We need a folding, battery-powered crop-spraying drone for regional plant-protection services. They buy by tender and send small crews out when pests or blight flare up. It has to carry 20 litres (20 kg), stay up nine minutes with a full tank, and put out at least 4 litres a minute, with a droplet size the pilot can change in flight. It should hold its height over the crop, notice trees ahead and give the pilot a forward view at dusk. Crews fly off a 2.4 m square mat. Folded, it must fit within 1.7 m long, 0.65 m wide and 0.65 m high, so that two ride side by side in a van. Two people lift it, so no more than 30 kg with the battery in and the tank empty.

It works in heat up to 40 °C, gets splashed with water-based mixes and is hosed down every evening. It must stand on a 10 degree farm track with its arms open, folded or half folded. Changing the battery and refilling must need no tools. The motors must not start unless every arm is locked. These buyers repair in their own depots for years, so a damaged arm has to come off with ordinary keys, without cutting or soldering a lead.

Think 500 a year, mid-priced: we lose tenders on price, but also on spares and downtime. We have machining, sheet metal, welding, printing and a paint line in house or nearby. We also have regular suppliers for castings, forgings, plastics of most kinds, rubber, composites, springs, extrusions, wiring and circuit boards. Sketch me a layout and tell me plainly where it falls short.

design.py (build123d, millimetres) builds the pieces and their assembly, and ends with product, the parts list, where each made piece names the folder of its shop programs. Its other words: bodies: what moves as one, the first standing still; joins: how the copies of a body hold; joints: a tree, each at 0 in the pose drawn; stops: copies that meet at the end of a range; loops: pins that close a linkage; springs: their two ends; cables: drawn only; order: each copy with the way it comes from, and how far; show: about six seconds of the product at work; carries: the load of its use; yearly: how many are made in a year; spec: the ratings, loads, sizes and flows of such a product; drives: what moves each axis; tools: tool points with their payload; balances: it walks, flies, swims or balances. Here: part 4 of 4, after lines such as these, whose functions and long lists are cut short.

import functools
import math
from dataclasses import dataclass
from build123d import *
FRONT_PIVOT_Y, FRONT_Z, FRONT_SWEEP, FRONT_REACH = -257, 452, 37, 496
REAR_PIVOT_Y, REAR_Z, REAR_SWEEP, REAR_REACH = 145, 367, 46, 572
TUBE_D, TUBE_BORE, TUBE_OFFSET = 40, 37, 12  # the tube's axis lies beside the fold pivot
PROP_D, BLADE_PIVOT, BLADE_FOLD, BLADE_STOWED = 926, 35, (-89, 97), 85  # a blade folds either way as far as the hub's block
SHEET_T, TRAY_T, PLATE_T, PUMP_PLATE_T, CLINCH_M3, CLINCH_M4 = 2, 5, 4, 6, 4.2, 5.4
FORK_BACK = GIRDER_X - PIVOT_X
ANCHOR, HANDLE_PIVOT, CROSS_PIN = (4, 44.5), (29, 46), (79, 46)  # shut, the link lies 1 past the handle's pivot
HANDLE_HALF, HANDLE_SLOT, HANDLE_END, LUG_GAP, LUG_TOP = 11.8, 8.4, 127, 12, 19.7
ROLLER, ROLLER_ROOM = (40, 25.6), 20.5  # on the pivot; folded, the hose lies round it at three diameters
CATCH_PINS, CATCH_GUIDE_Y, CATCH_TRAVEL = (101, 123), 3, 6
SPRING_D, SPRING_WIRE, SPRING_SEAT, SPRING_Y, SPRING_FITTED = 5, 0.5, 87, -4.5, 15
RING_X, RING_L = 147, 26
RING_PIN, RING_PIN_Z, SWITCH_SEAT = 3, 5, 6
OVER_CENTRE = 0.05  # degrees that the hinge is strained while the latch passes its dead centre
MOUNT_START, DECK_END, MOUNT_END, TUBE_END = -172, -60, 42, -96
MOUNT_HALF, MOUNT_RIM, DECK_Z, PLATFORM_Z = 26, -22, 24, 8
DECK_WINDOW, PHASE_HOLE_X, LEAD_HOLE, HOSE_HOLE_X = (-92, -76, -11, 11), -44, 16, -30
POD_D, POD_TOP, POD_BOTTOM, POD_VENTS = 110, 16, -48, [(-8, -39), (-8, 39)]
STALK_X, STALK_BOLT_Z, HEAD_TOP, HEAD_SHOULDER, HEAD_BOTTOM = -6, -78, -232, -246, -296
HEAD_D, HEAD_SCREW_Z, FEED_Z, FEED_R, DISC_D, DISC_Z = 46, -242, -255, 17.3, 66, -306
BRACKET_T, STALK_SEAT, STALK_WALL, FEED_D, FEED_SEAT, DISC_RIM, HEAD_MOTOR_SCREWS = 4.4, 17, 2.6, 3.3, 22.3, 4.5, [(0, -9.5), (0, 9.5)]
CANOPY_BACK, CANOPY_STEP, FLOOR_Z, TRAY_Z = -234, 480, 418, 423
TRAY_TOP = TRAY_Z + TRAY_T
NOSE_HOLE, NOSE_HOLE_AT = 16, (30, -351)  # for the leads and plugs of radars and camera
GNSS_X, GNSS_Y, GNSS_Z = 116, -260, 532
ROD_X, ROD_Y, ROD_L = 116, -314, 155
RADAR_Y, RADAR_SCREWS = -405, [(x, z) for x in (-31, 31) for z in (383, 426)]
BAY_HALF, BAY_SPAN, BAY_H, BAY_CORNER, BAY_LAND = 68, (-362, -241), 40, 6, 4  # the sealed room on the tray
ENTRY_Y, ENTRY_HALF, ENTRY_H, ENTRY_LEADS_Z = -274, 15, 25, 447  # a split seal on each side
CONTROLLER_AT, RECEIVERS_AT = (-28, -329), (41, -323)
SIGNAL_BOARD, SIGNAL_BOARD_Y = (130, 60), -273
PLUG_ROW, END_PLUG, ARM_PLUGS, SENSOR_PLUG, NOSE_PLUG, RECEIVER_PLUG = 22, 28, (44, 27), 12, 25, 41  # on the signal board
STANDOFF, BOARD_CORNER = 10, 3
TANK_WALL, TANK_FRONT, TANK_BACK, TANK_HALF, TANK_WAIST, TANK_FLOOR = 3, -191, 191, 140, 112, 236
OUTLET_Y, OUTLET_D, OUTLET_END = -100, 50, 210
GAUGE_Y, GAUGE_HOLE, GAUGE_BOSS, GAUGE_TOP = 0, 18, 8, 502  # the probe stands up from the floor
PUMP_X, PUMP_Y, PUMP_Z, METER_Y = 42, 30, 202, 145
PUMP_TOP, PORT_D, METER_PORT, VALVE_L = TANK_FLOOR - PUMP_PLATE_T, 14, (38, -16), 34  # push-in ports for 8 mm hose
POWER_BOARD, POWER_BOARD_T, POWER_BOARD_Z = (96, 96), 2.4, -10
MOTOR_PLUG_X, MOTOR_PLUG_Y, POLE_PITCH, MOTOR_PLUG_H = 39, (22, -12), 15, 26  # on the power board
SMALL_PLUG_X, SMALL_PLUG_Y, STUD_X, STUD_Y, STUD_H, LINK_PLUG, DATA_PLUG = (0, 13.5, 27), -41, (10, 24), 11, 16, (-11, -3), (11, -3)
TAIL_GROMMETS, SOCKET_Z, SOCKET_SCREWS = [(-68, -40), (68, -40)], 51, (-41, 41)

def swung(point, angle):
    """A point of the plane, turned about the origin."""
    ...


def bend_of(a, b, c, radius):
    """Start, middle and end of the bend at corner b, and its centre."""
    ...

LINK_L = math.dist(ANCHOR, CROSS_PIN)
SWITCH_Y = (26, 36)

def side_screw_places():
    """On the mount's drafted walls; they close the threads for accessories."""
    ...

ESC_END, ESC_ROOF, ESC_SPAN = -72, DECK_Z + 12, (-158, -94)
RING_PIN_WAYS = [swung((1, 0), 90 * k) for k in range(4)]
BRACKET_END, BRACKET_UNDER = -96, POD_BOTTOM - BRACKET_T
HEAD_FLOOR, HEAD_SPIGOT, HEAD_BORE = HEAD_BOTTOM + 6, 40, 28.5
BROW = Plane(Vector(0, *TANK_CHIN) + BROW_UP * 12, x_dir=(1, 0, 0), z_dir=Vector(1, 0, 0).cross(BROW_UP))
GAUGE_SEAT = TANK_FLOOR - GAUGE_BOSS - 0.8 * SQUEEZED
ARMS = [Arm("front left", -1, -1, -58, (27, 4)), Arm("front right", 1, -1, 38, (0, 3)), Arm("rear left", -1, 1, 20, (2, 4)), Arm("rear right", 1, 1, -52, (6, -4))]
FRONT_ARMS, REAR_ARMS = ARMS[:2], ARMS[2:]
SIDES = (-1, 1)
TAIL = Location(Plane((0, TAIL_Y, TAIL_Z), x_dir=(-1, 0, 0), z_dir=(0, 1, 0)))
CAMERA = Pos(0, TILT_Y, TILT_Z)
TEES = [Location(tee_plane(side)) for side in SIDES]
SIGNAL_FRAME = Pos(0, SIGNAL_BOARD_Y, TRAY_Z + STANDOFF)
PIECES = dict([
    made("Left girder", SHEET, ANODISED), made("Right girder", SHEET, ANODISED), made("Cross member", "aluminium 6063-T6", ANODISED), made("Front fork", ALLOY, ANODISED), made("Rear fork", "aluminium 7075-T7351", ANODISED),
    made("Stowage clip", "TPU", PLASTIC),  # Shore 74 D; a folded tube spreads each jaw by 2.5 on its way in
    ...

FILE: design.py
def of(name, k, count=1):
    """The copies of a piece that belong to the k-th arm, side or bracket."""
    return [f"{name}-{k * count + i + 1}" for i in range(count)]


def every(name, count):
    return of(name, 0, count)


def one(name, k):
    return f"{name}-{k + 1}"


def xyz(place, *point):
    return [round(v, 3) for v in (place * Pos(*point or (0, 0, 0))).position]


def toward(place, *way):
    return [round(b - a, 5) for a, b in zip(place.position, (place * Pos(*way)).position)]


def put(names, way=None, travel=30):
    return {"put": [names] if isinstance(names, str) else list(names), **({"from": list(way), "travel": travel} if way else {})}


def group(name, steps, way, travel):
    return [{"group": name, "steps": steps}, put("@" + name, way, travel)]


UP, DOWN, AHEAD, BEHIND = (0, 0, 1), (0, 0, -1), (0, -1, 0), (0, 1, 0)
bodies, joins, joints, loops, stops, springs, drives = {"frame": []}, [], [], [], [], [], []


def fork_of(k):
    return one("Front fork", k) if k < 2 else one("Rear fork", k - 2)


def tube_of(k):
    return one("Front tube", k) if k < 2 else one("Rear tube", k - 2)


def blades_of(k):
    return of("Anticlockwise blade" if ARMS[k].hand > 0 else "Clockwise blade", k // 2, 2)


def handle_swing(fold):
    """How far the handle has opened when the arm is folded by this angle."""
    anchor = swung(ANCHOR, fold)
    span, crank = math.dist(anchor, HANDLE_PIVOT), math.dist(HANDLE_PIVOT, CROSS_PIN)
    return math.degrees(math.atan2(HANDLE_PIVOT[1] - anchor[1], HANDLE_PIVOT[0] - anchor[0]) + math.acos((LINK_L ** 2 - span ** 2 - crank ** 2) / (2 * span * crank)))


def freed(arm):
    """Before an arm folds: catch drawn back, hub across the arm, both blades laid outward."""
    return {f"{arm.name} catch": CATCH_TRAVEL, f"{arm.name} rotor": (arm.heading + 90 - arm.hub_angle) % 360,
            f"{arm.name} blade 1": -BLADE_STOWED - arm.blade_angles[0], f"{arm.name} blade 2": BLADE_STOWED - arm.blade_angles[1]}


for k, arm in enumerate(ARMS):
    name, fold = arm.name, 90 + arm.sweep
    def parts(counts, k=k):
        return [copy for piece, count in counts.items() for copy in of(piece, k, count)]
    bodies[f"{name} arm"] = [tube_of(k), *parts({"Arm root": 1, "Ear bush": 2, "Pivot sleeve": 1, "Sleeve washer": 1, "Pivot screw": 1, "Tube screw": 2, "Guard ring": 1, "Ring pin": 1, "Arm switch": 1, "Motor mount": 1, "Pod grommet": 1, "Mount screw": 4, "Clamp cap": 1, "Clamp screw": 4,
                                                 "Locating screw": 1, "Speed controller": 1, "Arm lamp": 1, "Controller cover": 1, "Controller screw": 4, "Stator base": 1, "Base screw": 4, "Bearing outer ring": 2, "Bearing spring": 1, "Stator": 1, "Pod cover": 1})]
    bodies[f"{name} handle"] = parts({"Latch handle": 1, "Handle screw": 2, "Catch pin": 2, "Catch spring": 1})
    bodies[f"{name} link"] = parts({"Latch link": 1, "Eye bolt": 1, "Cross pin": 1})
    bodies[f"{name} catch"] = parts({"Safety catch": 1, "Arm magnet": 1})
    bodies[f"{name} rotor"] = parts({"Bell": 1, "Magnet ring": 1, "Bell pin": 4, "Motor shaft": 1, "Bearing inner ring": 2, "Bearing spacer": 1, "Bell shim": 1, "Shaft washer": 1, "Shaft screw": 1, "Propeller hub": 1, "Hub screw": 4, "Blade pin": 2,
                                     "Blade spring": 2, "Blade washer": 2, "Hub plate": 1, "Bolt washer": 2, "Blade bolt": 2})
    # One side at a time: a rear arm folds once the front arm of its side is out of the way.
    first = freed(arm) if arm.end < 0 else {**freed(ARMS[k - 2]), f"{ARMS[k - 2].name} latch": handle_swing(90 + FRONT_SWEEP), **freed(arm)}
    joints += [
        {"name": f"{name} fold", "type": "hinge", "on": "frame", "moves": f"{name} arm", "at": xyz(arm.root), "axis": toward(arm.root, 0, 0, -1), "range": [-OVER_CENTRE, fold], "after": first},
        {"name": f"{name} latch", "type": "hinge", "on": f"{name} arm", "moves": f"{name} handle", "at": xyz(arm.root, *HANDLE_PIVOT), "axis": toward(arm.root, 0, 0, 1), "range": [0, handle_swing(fold)], "after": first,
         "holds_by": [one("Safety catch", k), one("Guard ring", k)]},
        {"name": f"{name} link", "type": "hinge", "on": f"{name} handle", "moves": f"{name} link", "at": xyz(arm.root, *CROSS_PIN), "axis": UP},
        {"name": f"{name} catch", "type": "slide", "on": f"{name} handle", "moves": f"{name} catch", "at": xyz(arm.root, HANDLE_END, HANDLE_PIVOT[1]), "axis": toward(arm.root, -1, 0, 0), "range": [0, CATCH_TRAVEL]},
        {"name": f"{name} rotor", "type": "hinge", "on": f"{name} arm", "moves": f"{name} rotor", "at": xyz(arm.pod, 0, 0, 30), "axis": UP}]
    loops.append({"between": ["frame", f"{name} link"], "at": xyz(arm.root, *ANCHOR), "axis": UP})
    stops += [{"joint": f"{name} fold", "at": -OVER_CENTRE, "between": [one("Arm root", k), fork_of(k)]}, {"joint": f"{name} latch", "at": 0, "between": [one("Latch handle", k), one("Arm root", k)]},
              {"joint": f"{name} catch", "at": 0, "between": [one("Safety catch", k), one("Catch pin", 2 * k)]}, {"joint": f"{name} catch", "at": CATCH_TRAVEL, "between": [one("Safety catch", k), one("Catch pin", 2 * k + 1)]}]
    springs.append({"copy": one("Catch spring", k), "from": [f"{name} handle", xyz(arm.root, SPRING_SEAT, HANDLE_PIVOT[1] + SPRING_Y)], "to": [f"{name} catch", xyz(arm.root, SPRING_SEAT + SPRING_FITTED, HANDLE_PIVOT[1] + SPRING_Y)]})
    drives.append({"joint": f"{name} rotor", "by": [one("Stator", k), one("Magnet ring", k)], "rated": 5, "peak": 10, "speed": 4500 * 6})
    for i, (blade, angle) in enumerate(zip(blades_of(k), arm.blade_angles)):
        bodies[f"{name} blade {i + 1}"] = [blade, one("Blade bush", 2 * k + i)]
        joins.append([one("Blade bush", 2 * k + i), blade, "press"])
        joints.append({"name": f"{name} blade {i + 1}", "type": "hinge", "on": f"{name} rotor", "moves": f"{name} blade {i + 1}", "at": xyz(arm.blades[i]), "axis": UP, "range": sorted(arm.hand * end - angle for end in BLADE_FOLD),
                       "holds_by": [one("Blade spring", 2 * k + i), blade]})
    joins += [[tube_of(k), one("Arm root", k), "glue"], [one("Guard ring", k), tube_of(k), "glue"], [one("Ring pin", k), one("Guard ring", k), "press"], [one("Arm magnet", k), one("Safety catch", k), "press"],
              [one("Arm switch", k), one("Guard ring", k), "glue"], [one("Grommet", k), fork_of(k), "snap"], [one("Pod grommet", k), one("Motor mount", k), "snap"],
              *([copy, fork_of(k), "press"] for copy in parts({"Pivot washer": 2, "Anchor spacer": 2})), *([copy, one("Arm root", k), "press"] for copy in of("Ear bush", k, 2)),
              [one("Clamp cap", k), tube_of(k), "clamp"], [one("Speed controller", k), one("Controller cover", k), "glue"], [one("Stator", k), one("Stator base", k), "glue"], [one("Motor shaft", k), one("Bell", k), "press"],
              *([copy, one("Bell", k), "press"] for copy in parts({"Magnet ring": 1, "Bell pin": 4})), [one("Bearing outer ring", 2 * k), one("Stator base", k), "press"],  # with retaining compound as well
              *([pin, one("Latch handle", k), "press"] for pin in of("Catch pin", k, 2)), *([pin, one("Propeller hub", k), "press"] for pin in of("Blade pin", k, 2))]
    joins += [[bolt, host, "glue"] for bolt, host in [(one("Shaft screw", k), one("Motor shaft", k)), (one("Pivot screw", k), one("Pivot sleeve", k)), *zip(of("Blade bolt", k, 2), of("Blade pin", k, 2)),  # thread locker that a key undoes
                                                      *((bolt, one("Bell", k)) for bolt in of("Hub screw", k, 4)), *((bolt, one("Latch handle", k)) for bolt in of("Handle screw", k, 2))]]
    if arm.end < 0:
        bodies[f"{name} arm"] += of("Pod screw", k, 4)
    else:
        j = k - 2
        bodies[f"{name} arm"] += parts({"Spray bracket": 1, "Bracket screw": 4, "Spray stalk": 1, "Stalk bolt": 1, "Stalk nut": 1, "Spray housing": 1, "Housing seal": 1, "Housing screw": 2, "Disc motor": 1, "Disc motor screw": 2, "Hose elbow": 1}, j)
        bodies[f"{name} disc"] = parts({"Spray disc": 1, "Disc shaft": 1, "Disc screw": 1}, j)
        joints.append({"name": f"{name} disc", "type": "hinge", "on": f"{name} arm", "moves": f"{name} disc", "at": xyz(arm.pod, STALK_X, 0, HEAD_FLOOR), "axis": UP})
        drives.append({"joint": f"{name} disc", "by": [one("Disc motor", j), one("Disc shaft", j)], "rated": 0.03, "peak": 0.08, "speed": 16000 * 6})  # up to 1 L/min; 7000 rpm at 2.3
        joins.append([one("Disc screw", j), one("Disc shaft", j), "glue"])  # thread locker

for j, (side, hand) in enumerate(zip(SIDES, ("left", "right"))):
    bodies[f"{hand} pump"] = [one("Pump rotor", j)]
    joints.append({"name": f"{hand} pump", "type": "hinge", "on": "frame", "moves": f"{hand} pump", "at": [side * PUMP_X, PUMP_Y + 16, PUMP_Z], "axis": BEHIND})
    drives.append({"joint": f"{hand} pump", "by": [one("Pump", j), one("Pump rotor", j)], "rated": 0.12, "peak": 0.3, "speed": 3500 * 6})
    joins += [[clinch, f"{hand.title()} girder-1", "press"] for clinch in of("Girder nut", j, 8)] + [[clip, f"{hand.title()} girder-1", "glue"] for clip in of("Cable clip", j, 2)]
bodies["camera"] = ["Camera-1", *every("Head lamp", 2)]
joints.append({"name": "camera tilt", "type": "hinge", "on": "frame", "moves": "camera", "at": xyz(CAMERA), "axis": (1, 0, 0), "range": [0, 60], "holds_by": ["Camera yoke-1", "Camera-1"]})
for host, pressed in {"Avionics tray-1": of("Tie nut", 0, 2) + every("Tray nut", 10) + of("Board standoff", 0, 4), "Battery bracket-1": of("Tie nut", 1, 2), "Battery bracket-2": of("Tie nut", 2, 2), "Radar bracket-1": every("Bracket nut", 6),
                      "Tail plate-1": every("Tail nut", 6) + of("Board standoff", 1, 4), "Outlet gasket-1": ["Outlet filter-1"],
                      "Tank-1": every("Tank insert", 7),  # knurled, and set hot
                      "Flow meter-1": every("Anti-drip valve", 2),  # held by the push-in port's collet
                      **{one("Cross member", k): of("Tie sleeve", k, 2) for k in range(3)}}.items():
    joins += [[copy, host, "press"] for copy in pressed]
joins += [*([copy, "Avionics tray-1", "glue"] for copy in ("Damping pad-1", "Satellite receiver-1", "Avionics gasket-1")), ["Flight controller-1", "Damping pad-1", "glue"], ["Radio receiver-1", "Satellite receiver-1", "glue"],
          *([copy, "Tail plate-1", "glue"] for copy in ("Tail gasket-1", "Socket gasket-1")), *([seal, "Avionics cover-1", "glue"] for seal in every("Cable seal", 2)),  # adhesive tape
          ["Vent valve-1", "Vent knob-1", "snap"], ["Tray grommet-1", "Avionics tray-1", "snap"], *([ring, "Tail plate-1", "snap"] for ring in every("Tail grommet", 2)),
          *([copy, "Tank-1", "weld"] for copy in ("Filler neck-1", "Outlet neck-1", "Gauge boss-1"))]  # spin-welded


def fork_steps(k):
    out = (ARMS[k].side, 0, 0)
    bushes = [put(copy, way, 20) for piece in ("Pivot washer", "Anchor spacer") for copy, way in zip(of(piece, k, 2), (UP, DOWN))]
    return group(f"{ARMS[k].name} fork", [put(fork_of(k)), put(one("Cable roller", k), out, 45), *bushes], out, 10)


def arm_steps(k):
    arm = ARMS[k]
    out, inward, beside = toward(arm.root, 1, 0, 0), toward(arm.root, -1, 0, 0), toward(arm.root, 0, 1, 0)
    along_link = toward(arm.link, 0, 0, -1)
    def step(piece, way=None, travel=30, count=1, index=k):
        return put(of(piece, index, count), way, travel)
    def bearing(i, way):
        return put([one("Bearing outer ring", 2 * k + i), one("Bearing inner ring", 2 * k + i)], way, 15)
    def pair(piece, travel):
        return [put(copy, way, travel) for copy, way in zip(of(piece, k, 2), (UP, DOWN))]
    latch = [step("Latch handle"), step("Cross pin", UP), step("Latch link", along_link, 65), step("Eye bolt", along_link, 15), step("Catch spring", out, 45),
             *group(f"{arm.name} catch", [step("Safety catch"), step("Arm magnet", UP, 15)], out, 40), step("Catch pin", UP, 30, 2)]
    bell = [step("Bell"), step("Motor shaft", UP, 55), step("Magnet ring", DOWN, 40), *(put(pin, toward(arm.hub, *way, 0), 12) for pin, way in zip(of("Bell pin", k, 4), RING_PIN_WAYS))]
    motor = [step("Stator base"), bearing(0, DOWN), step("Bearing spacer", UP, 40), step("Bearing spring", UP, 12), bearing(1, UP), step("Stator", UP, 35), step("Bell shim", UP, 5), *group(f"{arm.name} bell", bell, UP, 45), step("Shaft washer", DOWN, 8), step("Shaft screw", DOWN, 20)]
    pod = [step("Motor mount"), step("Pod grommet", UP, 8), *(put(copy, toward(arm.pod, *wall.z_dir), 8) for copy, wall in zip(of("Mount screw", k, 4), side_screw_places())), step("Speed controller", UP, 10),
           step("Arm lamp", UP, 15), step("Controller cover", UP, 25), step("Controller screw", DOWN, 60, 4), *group(f"{arm.name} motor", motor, UP, 50), step("Base screw", DOWN, 45, 4)]
    steps = [step("Arm root"), *pair("Ear bush", 10), put(tube_of(k), out, 62), *pair("Tube screw", 15), *group(f"{arm.name} latch", latch, beside, 25), *pair("Handle screw", 28),
             *group(f"{arm.name} guard", [step("Guard ring"), step("Arm switch", inward, 15)], out, 345), step("Ring pin", toward(arm.root, 0, -1, 0), 8),
             *group(f"{arm.name} pod", pod, UP, 50), step("Clamp cap", DOWN, 20), step("Locating screw", DOWN, 15), step("Clamp screw", DOWN, 15, 4), step("Pod cover", DOWN, 45)]
    if arm.end < 0:
        steps.append(step("Pod screw", DOWN, 40, 4))
    else:
        j, left, right = k - 2, toward(arm.pod, 0, 1, 0), toward(arm.pod, 0, -1, 0)
        head = [step("Spray housing", index=j), put([one("Disc motor", j), one("Disc shaft", j)], UP, 75), step("Disc motor screw", DOWN, 20, 2, j), step("Spray disc", DOWN, 10, 1, j), step("Disc screw", DOWN, 12, 1, j),
                step("Hose elbow", inward, 10, 1, j), step("Housing seal", UP, 6, 1, j), step("Spray stalk", UP, 20, 1, j), *(put(copy, way, 12) for copy, way in zip(of("Housing screw", j, 2), (right, left)))]
        steps += [step("Spray bracket", DOWN, 10, 1, j), step("Bracket screw", DOWN, 45, 4, j), *group(f"{arm.name} spray head", head, DOWN, 45), step("Stalk bolt", left, 45, 1, j), step("Stalk nut", right, 12, 1, j)]
    hinge = [*group(f"{arm.name} arm", steps, out, 60), step("Pivot sleeve", UP, 65), step("Sleeve washer", DOWN, 5), step("Pivot screw", DOWN, 15), step("Anchor pin", UP, 50),
             step("Anchor clip", toward(arm.fork, 1, 0, 0), 8)]
    propeller = [*group(f"{arm.name} hub", [step("Propeller hub"), step("Blade pin", DOWN, 28, 2)], UP, 10), step("Hub screw", UP, 32, 4), step("Blade spring", UP, 22, 2),
                 *(move for i, blade in enumerate(blades_of(k)) for move in group(f"{arm.name} blade {i + 1}", [put(blade), step("Blade bush", UP, 17, index=2 * k + i)], UP, 30)),
                 step("Blade washer", UP, 8, 2), step("Hub plate", UP, 10), step("Bolt washer", UP, 5, 2), step("Blade bolt", UP, 15, 2)]
    return hinge, propeller


# Machine screws without a lock nut go in with thread locker (a dry patch where they touch plastics), which also seals those of the spray housings.
order = [put(every("Cross member", 3)), put(every("Tie sleeve", 6), AHEAD, 35)]
for j, (side, hand) in enumerate(zip(SIDES, ("Left", "Right"))):
    out, inward = (side, 0, 0), (-side, 0, 0)
    order += [*group(f"{hand} girder", [put(f"{hand} girder-1"), put(of("Girder nut", j, 8), inward, 6), put(of("Cable clip", j, 2), inward, 15)], out, 30), put(of("Member screw", j, 4), out, 20), *fork_steps(j), *fork_steps(j + 2),
              put(of("Fork bolt", j, 4) + of("Fork bolt", j + 2, 4), out, 35), put(one("Leg doubler", j), inward, 10), put(of("Doubler screw", j, 4) + of("Fork screw", j, 4), inward, 20), put([one("Grommet", j), one("Grommet", j + 2)], inward, 16),
              put(of("Stowage clip", j, 2), out, 10), put(of("Clip screw", j, 4), out, 14), put(of("Leg socket", j, 2), out, 25), put(of("Socket screw", j, 8), out, 16),
              put(f"{hand} hoop-1", DOWN, 45), put(of("Leg bolt", j, 2), inward, 45), put(of("Leg nut", j, 2), out, 10)]
tee_out, tee_in = toward(TEES[0], 0, 0, 1), toward(TEES[0], 0, 0, -1)
order += [put(["Tee half-1", "Tee half-3"], tee_out, 20), put("Crossbar-1", tee_in, 25), put(["Tee half-2", "Tee half-4"], tee_in, 20), put(every("Tee leg bolt", 2) + every("Tee bar bolt", 2), tee_out, 45), put(every("Tee nut", 4), tee_in, 10)]
for j, (inner, outer) in enumerate(((BEHIND, AHEAD), (AHEAD, BEHIND))):
    order += group(f"battery bracket {j + 1}", [put(one("Battery bracket", j)), put(of("Tie nut", j + 1, 2), inner, 5), put(of("Battery guide", j, 2), inner, 5), put(of("Guide screw", j, 4), outer, 16)], inner, 10)

order += [put(of("Tie bolt", 1, 2), AHEAD, 45),
          *group("tail", [put("Tail plate-1"), put(every("Tail nut", 6) + of("Board standoff", 1, 4), AHEAD, 14), put(every("Tail grommet", 2), BEHIND, 8), put("Socket gasket-1", AHEAD, 5), put("Battery socket-1", AHEAD, 10),
                          put(every("Battery socket screw", 2), BEHIND, 14), put("Power board-1", BEHIND, 10), put(of("Board screw", 1, 4), BEHIND, 12)], BEHIND, 35),
          put(every("Tail bolt", 2), BEHIND, 45), put("Tail gasket-1", BEHIND, 20), put("Tail cover-1", BEHIND, 20), put(every("Tail screw", 6), BEHIND, 40),
          *group("avionics", [put("Avionics tray-1"), put(of("Tie nut", 0, 2), AHEAD, 5), put(every("Tray nut", 4), UP, 5), put("Tray grommet-1", UP, 8), put(every("Tray nut", 10)[4:] + of("Board standoff", 0, 4), DOWN, 14),
                              put("Avionics gasket-1", UP, 15)], UP, 70),
          put(of("Tie bolt", 0, 2), BEHIND, 45), *(put(of("Ear screw", j, 2), (-side, 0, 0), 12) for j, side in enumerate(SIDES)), put("Signal board-1", UP, 10), put(of("Board screw", 0, 4), UP, 12),
          put(["Damping pad-1", "Satellite receiver-1"], UP, 10), put(["Flight controller-1", "Radio receiver-1"], UP, 10),
          *group("avionics cover", [put("Avionics cover-1"), put(every("Cable seal", 2), DOWN, 30)], UP, 45), put(every("Cover screw", 6), UP, 45), put(every("Short spacer", 4) + every("Tall spacer", 2), UP, 10),
          {"group": "nose shell", "steps": [put("Nose shell-1"), put(every("Rod antenna", 2), DOWN, 12), put(of("Antenna nut", 1, 2), UP, 10)]}, {"put": ["@nose shell"], "path": [[0, 0, -3], [0, -170, 0]]},
          put(every("Shell screw", 6), DOWN, 20), put("Height radar-1", DOWN, 10),
          *group("radar bracket", [put("Radar bracket-1"), put(every("Bracket nut", 4), BEHIND, 5), put(of("Bracket nut", 2, 2), UP, 5)], DOWN, 20), put([one("Shell screw", i) for i in range(6, 10)], DOWN, 20),
          put("Radar-1", AHEAD, 10), put(every("Radar screw", 4), AHEAD, 22), put("Camera yoke-1", DOWN, 10), put(of("Radar screw", 2, 2), DOWN, 35),
          *group("camera", [put("Camera-1"), put(every("Head lamp", 2), AHEAD, 10)], DOWN, 35), put("Tilt bolt-1", (1, 0, 0), 40), put("Tilt nut-1", (-1, 0, 0), 12)]
fitted = [arm_steps(k) for k in range(4)]
order += [step for arm, _ in fitted for step in arm]
order += [*group("tank", [put("Tank-1"), put("Filler neck-1", UP, 10), put("Outlet neck-1", DOWN, 10), put(every("Tank insert", 3), DOWN, 10), put(["Tank insert-4", "Tank insert-5"], tuple(BROW.z_dir), 10), put(every("Brow screw", 2), tuple(BROW.z_dir), 10),
                          put(["Tank insert-6", "Tank insert-7"], BEHIND, 10), put(every("Tank lug", 2), BEHIND, 10), put(every("Lug screw", 2), BEHIND, 14), put("Gauge boss-1", DOWN, 10), *group("gauge", [put("Level gauge-1"), put("Gauge seal-1", UP, 280)], DOWN, 290),
                          *group("outlet", [put("Outlet cap-1"), put("Outlet gasket-1", UP, 22), put("Outlet filter-1", UP, 22), put("Hose tee-1", DOWN, 12)], DOWN, 32),
                          put("Pump plate-1", DOWN, 10), put(every("Plate screw", 3), DOWN, 14), *(put([one("Pump", j), one("Pump rotor", j)], DOWN, 10) for j in (0, 1)), put("Flow meter-1", DOWN, 10), put(every("Pump screw", 10), DOWN, 50),
                          *(put(one("Anti-drip valve", j), (side, 0, 0), 16) for j, side in enumerate(SIDES)), put("Strainer-1", UP, 75), put("Filler gasket-1", UP, 5), put("Filler cap-1", UP, 25), put("Vent washer-1", UP, 5),
                          *group("vent", [put("Vent knob-1"), put("Vent valve-1", DOWN, 25)], UP, 12)], UP, 360),
          put(of("Swing clamp", 0, 2), UP, 10), put(every("Clamping lever", 4), UP, 15), put(every("Battery post", 2), UP, 12),
          *group("canopy", [put("Canopy-1"), put(every("Satellite antenna", 2), UP, 12), put(of("Antenna nut", 0, 2), DOWN, 50)], UP, 70), put(every("Canopy screw", 6), UP, 35),
          *(step for _, propeller in fitted for step in propeller), put("Battery-1", UP, 245), put(of("Swing clamp", 1, 2), UP, 10), put(of("Clamping lever", 2, 2), UP, 15)]

# Supply rails
#   51.8 V (58.8 charged), 115 A hovering, 420 A for the seconds of full thrust: battery with its fuse and switch, socket, two 16 mm2 leads a pole, a 250 A stud each, power board. Pulling the battery isolates everything.
#     4 speed controllers: a 6 mm2 pair each, 29 A hovering, 105 A at full thrust, from two coded single-pole 150 A plugs of 13 mm, which pass every grommet; three 4 mm2 phase leads on to the stator.
#       Each feeds its own lamp, and takes in the lead of its arm switch.
#     2 pumps and 2 disc motors (drivers built in): a fused JST VH plug each, 1.2 A; their speed signals run in the same leads.
#     signal board: a fused JST VH plug, 0.7 A. Its converters bear 100 V, above what the power board's suppressor lets through.
#   12 V, 1.3 A from the signal board, a resettable fuse to each: radar, height radar, camera with head lamps, radio receiver.
#   5 V, 0.8 A from a converter of its own: flight controller and satellite receiver, and nothing outside the sealed room.
#   5 V from the 12 V: the flight controller's second supply; and, a resettable fuse to each, flow meter, level gauge and the 4 arm switches.
#   Throttle and speed signals: flight controller, signal board, one lead to each speed controller and one to the power board. The pilot stops the drives by radio.
#   CAN: the battery reports its current, charge and temperature, each speed controller its current, speed and temperature; the flight controller holds the throttle within their ratings.
#   Four-pin plugs on the signal board: JST PH on 12 V (radars, camera), the larger JST XH on 5 V (satellite receiver, flow meter).
#   Disc motors, pumps, meter, gauge, radars and camera unplug at sealed M8 sockets on their bodies.
# Liquid: tank, filter, tee, two pumps, flow meter, anti-drip valves (a full tank stands 0.04 bar over the discs), hoses, elbows, housings, discs.
cables = []


def lay(d, finish, *runs):
    """runs: (body, points), from one end to the other."""
    spots = [(body, Vector(*point)) for body, points in runs for point in points]
    ways = [(spots[min(i + 1, len(spots) - 1)][1] - p).normalized() if i == 0 else (p - spots[i - 1][1]).normalized() + ((spots[i + 1][1] - p).normalized() if i + 1 < len(spots) else Vector()) for i, (_, p) in enumerate(spots)]
    cables.append({"d": d, "finish": finish, "through": [[body, [round(v, 1) for v in p], [round(v, 3) for v in way.normalized()]] for (body, p), way in zip(spots, ways)]})


def eased(d, *corners):
    """The way along corners, each rounded to three diameters."""
    corners = [Vector(*corner) for corner in corners]
    points = [corners[0], *(point for trio in zip(corners, corners[1:], corners[2:]) for point in bend_of(*trio, 3 * d)[:3]), corners[-1]]
    return [tuple(point) for point, before in zip(points, [None, *points]) if before is None or (point - before).length > 0.5]


def on(place, points):
    return [xyz(place, *point) for point in points]


COIL_R, COIL_PITCH = 12, 90  # loose turns in the tube give 78 mm in front and 109 behind; folding winds 57 at most on to the roller


def through_arm(arm, d, entry, height, phase, pod_points):
    """From the girder's grommet, round the roller and down the tube. entry: (y, z) in the grommet; height on the roller, clear of the link; phase in the coil."""
    (dy, dz), length, r = entry, arm.reach - 210, ROLLER[0] / 2 + d / 2
    steps = 4 * round(length / COIL_PITCH)
    coil = [(60 + i * length / steps, *swung((COIL_R, 0), phase + 90 * i)) for i in range(steps + 1)]
    return [("frame", [xyz(arm.fork, FORK_BACK - 4, dy, dz * arm.hand), xyz(arm.fork, FORK_BACK + 7, dy + 1, dz * arm.hand), xyz(arm.fork, *swung((r + 0.3, 0), 128), height * arm.hand)]),
            (f"{arm.name} arm", [xyz(arm.root, 26, TUBE_OFFSET + 4, 0.9 * height * arm.hand), *(xyz(arm.root, x, TUBE_OFFSET + y, z * arm.hand) for x, y, z in coil), *on(arm.pod, pod_points)])]


def from_tail(side, plug, lane, d):
    """Up from a plug on the power board, over to the tail plate's grommet and into the girder."""
    dx, dy = swung((6, 0), 52 * lane - 130)
    x, y, u, v = -side * (TAIL_GROMMETS[1][0] + dx), TAIL_GROMMETS[1][1] + dy, plug[0], plug[1] + POWER_BOARD_Z
    top = STANDOFF + POWER_BOARD_T + (MOTOR_PLUG_H if lane < 4 else 18) + 3 * d + 5 * (lane < 2)
    return [*on(TAIL, eased(d, (u, v, STANDOFF + POWER_BOARD_T), (u, v, top), (x, y, top), (x, y, -9))), (side * 104, 356, 268 + 5 * lane), (side * 123, 330, 284 + 5 * lane), (side * 124, 230, 304 + 5.5 * lane)]


def along_girder(side, lane):
    return [(side * 124, 110, 326 + 5.5 * lane), (side * 124, -50, 366 + 5.5 * lane), (side * 124, -195, 392 + 4.5 * lane), (side * 122, -240, 400 + 4.5 * lane)]


def through_seal(side, slot):
    """Into the sealed room; the seal has three places in each of two rows."""
    return [(side * (BAY_HALF + x), ENTRY_Y + 6 * (slot % 3 - 1), ENTRY_LEADS_Z - 2 + 4.5 * (slot // 3)) for x in (14, -4)]


BAY_LANE = TRAY_TOP + BAY_H - 5  # the height at which leads cross the sealed room


def down_to_board(d, start, x, y):
    return eased(d, start, (x, SIGNAL_BOARD_Y + y, BAY_LANE), xyz(SIGNAL_FRAME, x, y, 1.6))


def to_signal_board(side, slot, d, x, y=PLUG_ROW):
    """Up from the girder's front end, through the seal and to a socket."""
    outside, inside = through_seal(side, slot)
    return [(side * 117, -252, 440), (side * 102, outside[1] + 2, outside[2]), outside, *down_to_board(d, inside, x, y)]


RED, LEAD, HOSE = "red rubber", "black rubber", "#d5dad8 plastic"
GLAND_Z, PHASE_X, SUPPLY_X = DECK_Z - 4, DECK_WINDOW[1] - 4, DECK_WINDOW[0] + 5
for k, arm in enumerate(ARMS):
    side, body = arm.side, f"{arm.name} arm"
    def to_controller(d, y, z=6.5):
        return eased(d, (-118, y, z), (SUPPLY_X, y, z), (SUPPLY_X, y, GLAND_Z))
    for pole, (finish, entry, height, phase, y) in enumerate(((RED, (5, 4), 6.3, 30, 6.5), (LEAD, (0.5, 7), 10.6, 120, -6.5))):
        lane = 2 * (arm.end > 0) + pole
        run = along_girder(side, lane) + [(side * 116, FRONT_PIVOT_Y - entry[0], 440)] if arm.end < 0 else [(side * 123, 185, 328 + 5 * pole), (side * 116, REAR_PIVOT_Y + entry[0] + 10, 358)]
        plug = (-side * MOTOR_PLUG_X, MOTOR_PLUG_Y[k // 2] + (0.5 - pole) * POLE_PITCH)
        lay(4.5, finish, ("frame", from_tail(side, plug, lane, 4.5) + run), *through_arm(arm, 4.5, entry, height, phase, to_controller(4.5, arm.hand * y)))
    home = to_signal_board(side, 2 - k // 2, 3, side * ARM_PLUGS[k // 2])[::-1]
    home = home[:-1] if arm.end < 0 else home + along_girder(side, 6)[::-1] + [(side * 119, REAR_PIVOT_Y - 6, 364)]
    lay(3, LEAD, ("frame", home), *through_arm(arm, 3, (7, -2), -2, 330, to_controller(3, 0)))
    from_switch = eased(2, (RING_X + RING_PIN_Z, TUBE_OFFSET + SWITCH_Y[0], 0), (RING_X + RING_PIN_Z, TUBE_OFFSET, 0), (arm.reach - 150, TUBE_OFFSET, 0))
    lay(2, LEAD, (body, on(arm.root, from_switch) + on(arm.pod, eased(2, (-118, 0, 2), (SUPPLY_X + 3, 0, 2), (SUPPLY_X + 3, 0, GLAND_Z)))))
    for y in (-7, 7):
        lay(1.5, LEAD, (body, [xyz(arm.pod, x, y, DECK_Z + 5) for x in (ESC_SPAN[0], MOUNT_START + 5)]))
    for y in (-4.2, 0, 4.2):
        lay(4, LEAD, (body, on(arm.pod, eased(4, (PHASE_X, y, GLAND_Z), (PHASE_X, y, -6), (PHASE_HOLE_X, y, -6), (PHASE_HOLE_X, y, 9)) + [(PHASE_HOLE_X + 2, y, 17.5)])))
    if arm.end > 0:
        lay(3.5, LEAD, ("frame", from_tail(side, (-side * SMALL_PLUG_X[2], SMALL_PLUG_Y), 4, 3.5) + [(side * 123, 180, 338), (side * 118, REAR_PIVOT_Y + 4, 360)]),
            *through_arm(arm, 3.5, (2, 0), 1.8, 195, [(-100, -9 * arm.hand, -4), (-52, -9 * arm.hand, -13), (-31, 0, -15), (STALK_X - 5, 0, -26), (STALK_X, 0, POD_BOTTOM), (STALK_X + 5, 0, STALK_BOLT_Z), (STALK_X, 0, -150), (STALK_X, 0, HEAD_FLOOR + 44)]))
        to_head = [(-100, 0, -11), (-54, 0, -14), (HOSE_HOLE_X - 7, 0, -21), (HOSE_HOLE_X, 0, -38), (HOSE_HOLE_X, 0, BRACKET_UNDER - 2), (HOSE_HOLE_X + 2, 0, -95), (HOSE_HOLE_X + 4, 0, -140), (STALK_X - 29, 0, HEAD_TOP + 20),
                   (STALK_X - FEED_SEAT - 8, 0, FEED_Z + 8)]
        valve, low = (side * (METER_PORT[0] + VALVE_L), METER_Y, PUMP_TOP + METER_PORT[1]), -8.7
        round_roller = [xyz(arm.fork, *swung((ROLLER[0] / 2 + 4.3, 0), angle), low * arm.hand) for angle in (200, 175, 150, 125)]
        loop = [valve, (side * 100, METER_Y - 4, valve[2]), (side * 138, 105, 245), (side * 156, 72, 310), (side * 158, 82, 348), xyz(arm.fork, -20, -34, low * arm.hand), *round_roller]  # round the girder, and into the fork's open side
        lay(8, LEAD, ("frame", loop), through_arm(arm, 8, (0, 0), low, 265, to_head)[1])
for side in SIDES:
    x, tee_z = side * PUMP_X, OUTLET_END - 32
    lay(8, HOSE, ("frame", [(side * 8, OUTLET_Y, tee_z), (side * 24, OUTLET_Y, tee_z), (side * 44, OUTLET_Y + 20, tee_z - 8), (x, -45, PUMP_Z - 10), (x, -20, PUMP_Z), (x, PUMP_Y - 38, PUMP_Z)]))
    lay(8, HOSE, ("frame", [(x, PUMP_Y - 10, PUMP_Z - 34), (x, PUMP_Y + 8, 150), (side * 24, 110, 150), (side * 14, METER_Y, 176), (side * 14, METER_Y, PUMP_TOP - 38)]))
    lay(3.5, LEAD, ("frame", from_tail(side, (-side * SMALL_PLUG_X[1], SMALL_PLUG_Y), 5, 3.5)[:-1] + [(side * 118, 230, 268), (side * 104, 170, 228), *eased(3.5, (side * 90, 80, 175), (x, PUMP_Y + 14, 161), (x, PUMP_Y + 14, PUMP_Z - 25))]))
    for stud, pin in zip(STUD_X, (9, 27)):  # a quarter turn from the socket's collar to a lug on the stud
        z = STANDOFF + POWER_BOARD_T + STUD_H
        lay(8.5, LEAD if side < 0 else RED, ("frame", on(TAIL, eased(8.5, (side * pin, SOCKET_Z, SHEET_T + 2), (side * pin, SOCKET_Z, z + 2), (side * stud, STUD_Y + POWER_BOARD_Z, z)))))
    for slot, antenna, x, z in ((3, [(side * GNSS_X, GNSS_Y, GNSS_Z - 8), (side * (GNSS_X - 2), GNSS_Y - 2, 500), (side * 104, -274, 462)], 52, 8), (0, [(side * ROD_X, ROD_Y, FLOOR_Z + 6.5), (side * (ROD_X - 2), ROD_Y, 440), (side * 100, -292, 446)], 44, 21)):
        (_, y, _), front = (seal := through_seal(side, slot))[1], RECEIVERS_AT[1] - 17
        lay(2, LEAD, ("frame", antenna + seal + eased(2, (side * 56, y - 4, 454), (side * 52, -310, BAY_LANE), (x + 2 * side, front - 14, BAY_LANE), (x + 2 * side, front - 14, TRAY_TOP + z), (x + 2 * side, front, TRAY_TOP + z))))
x, y = RECEIVERS_AT
lay(2.5, LEAD, ("frame", [(x - 12, y + 17, TRAY_TOP + 24), (x - 18, y + 32, TRAY_TOP + 28), *down_to_board(2.5, (0, y + 36, BAY_LANE - 2), -RECEIVER_PLUG, -PLUG_ROW)]))
lay(2.5, LEAD, ("frame", eased(2.5, (x + 19, y - 17, TRAY_TOP + 8), (x + 19, y - 34, TRAY_TOP + 8), (x + 19, y - 34, BAY_LANE), (RECEIVER_PLUG, SIGNAL_BOARD_Y - PLUG_ROW, BAY_LANE), xyz(SIGNAL_FRAME, RECEIVER_PLUG, -PLUG_ROW, 1.6))))
lay(2, LEAD, ("frame", eased(2, (0, -316, TRAY_TOP + 22), (0, -316, BAY_LANE - 3), (0, SIGNAL_BOARD_Y - PLUG_ROW, BAY_LANE - 3), xyz(SIGNAL_FRAME, 0, -PLUG_ROW, 1.6))))  # a flat cable
lay(3.5, LEAD, ("frame", from_tail(1, (0, SMALL_PLUG_Y), 6, 3.5) + along_girder(1, 4) + to_signal_board(1, 4, 3.5, END_PLUG, 0)))
lay(3.5, LEAD, ("frame", from_tail(-1, LINK_PLUG, 6, 3.5) + along_girder(-1, 4) + to_signal_board(-1, 4, 3.5, -END_PLUG, 0)))
u, v = DATA_PLUG[0], DATA_PLUG[1] + POWER_BOARD_Z
lay(3, LEAD, ("frame", on(TAIL, eased(3, (0, SOCKET_Z, SHEET_T + 2), (0, SOCKET_Z, 42), (u, v, 42), (u, v, STANDOFF + POWER_BOARD_T)))))
from_sensors = ([(-10, METER_Y + 14, TANK_FLOOR - 18), (-16, METER_Y + 28, 219), (-40, METER_Y + 32, 222), (-100, 146, 228)], eased(2.5, (0, GAUGE_Y, GAUGE_SEAT - 16), (0, GAUGE_Y, 185), (92, GAUGE_Y, 185), (112, 130, 222)))
for side, start, x in zip(SIDES, from_sensors, (-SENSOR_PLUG, 0)):
    lay(2.5, LEAD, ("frame", start + [(side * 126, 140, 270), (side * 126, 140, 312), (side * 125, 132, 342)] + along_girder(side, 5) + to_signal_board(side, 5, 2.5, x)))
for (dx, dy), start, plug in (((-3, 2), [("frame", [(0, RADAR_Y + 4, 394), (2, -385, 394), (20, -358, 398)])], (-NOSE_PLUG, -PLUG_ROW)),
                              ((3, 0), [("camera", [xyz(CAMERA, 32, -8, 0), xyz(CAMERA, 32, 12, 0)]), ("frame", [(36, -350, 366), (33, -349, 398)])], (NOSE_PLUG, -PLUG_ROW)),
                              ((-1, -3), [("frame", [(0, -296, FLOOR_Z - 8), (4, -320, 406), (22, -346, 402)])], (SENSOR_PLUG, PLUG_ROW))):
    x, y = NOSE_HOLE_AT[0] + dx, NOSE_HOLE_AT[1] + dy
    lay(3, LEAD, *start, ("frame", eased(3, (x, y, FLOOR_Z - 2), (x, y, BAY_LANE), (plug[0], SIGNAL_BOARD_Y + plug[1], BAY_LANE), xyz(SIGNAL_FRAME, *plug, 1.6))))

PEAK_THRUST = 260  # newtons a rotor
SPINNING = {**{f"{arm.name} rotor": arm.hand for arm in ARMS}, **{f"{arm.name} disc": 2 for arm in REAR_ARMS}, "left pump": 1, "right pump": 1}
STRAIGHT = {f"{arm.name} blade {i + 1}": -angle for arm in ARMS for i, angle in enumerate(arm.blade_angles)}

product = {
    "name": "20 litre folding spray quadcopter", "yearly": 500, "pieces": PIECES, "bodies": bodies, "joins": joins, "joints": joints, "loops": loops, "stops": stops, "springs": springs,
    "drives": drives, "balances": True, "tools": [{"on": "Tank-1", "at": [0, 0, 370], "payload_kg": 20}], "carries": [{"on": ["Tank-1"], "newtons": 196}], "cables": cables, "order": order,
    "show": [{"move": {"camera tilt": 40, **STRAIGHT, **{f"{arm.name} rotor": 120 * arm.hand for arm in ARMS}}, "seconds": 0.8},
             {"move": {joint: 720 * turns for joint, turns in SPINNING.items()}, "seconds": 2, "steady": True},
             {"move": {joint: value + 720 * SPINNING.get(joint, 0) for arm in ARMS for joint, value in freed(arm).items()}, "seconds": 0.8},
             *({"move": {f"{arm.name} latch": handle_swing(89 + arm.sweep)}, "seconds": 0.7} for arm in ARMS[::2] + ARMS[1::2])],
    "spec": {"grams": 26900,
             "volts": 51.8, "watts": 6000, "run_hours": 0.15, "loads": [{"on": one("Propeller hub", k), "newtons": PEAK_THRUST, "way": UP} for k in (0, 2)],
             "flows": [{"of": "water", "bar": 0.03, "in": [0, 0, 400], "out": [14, OUTLET_Y, OUTLET_END - 32], "bore": 6},
                       *({"of": "water", "bar": 1, "in": xyz(arm.pod, STALK_X - FEED_SEAT - 8, 0, FEED_Z + 12), "out": xyz(arm.pod, STALK_X - FEED_R, 0, HEAD_BOTTOM + 2), "bore": 3} for arm in REAR_ARMS)]},
}
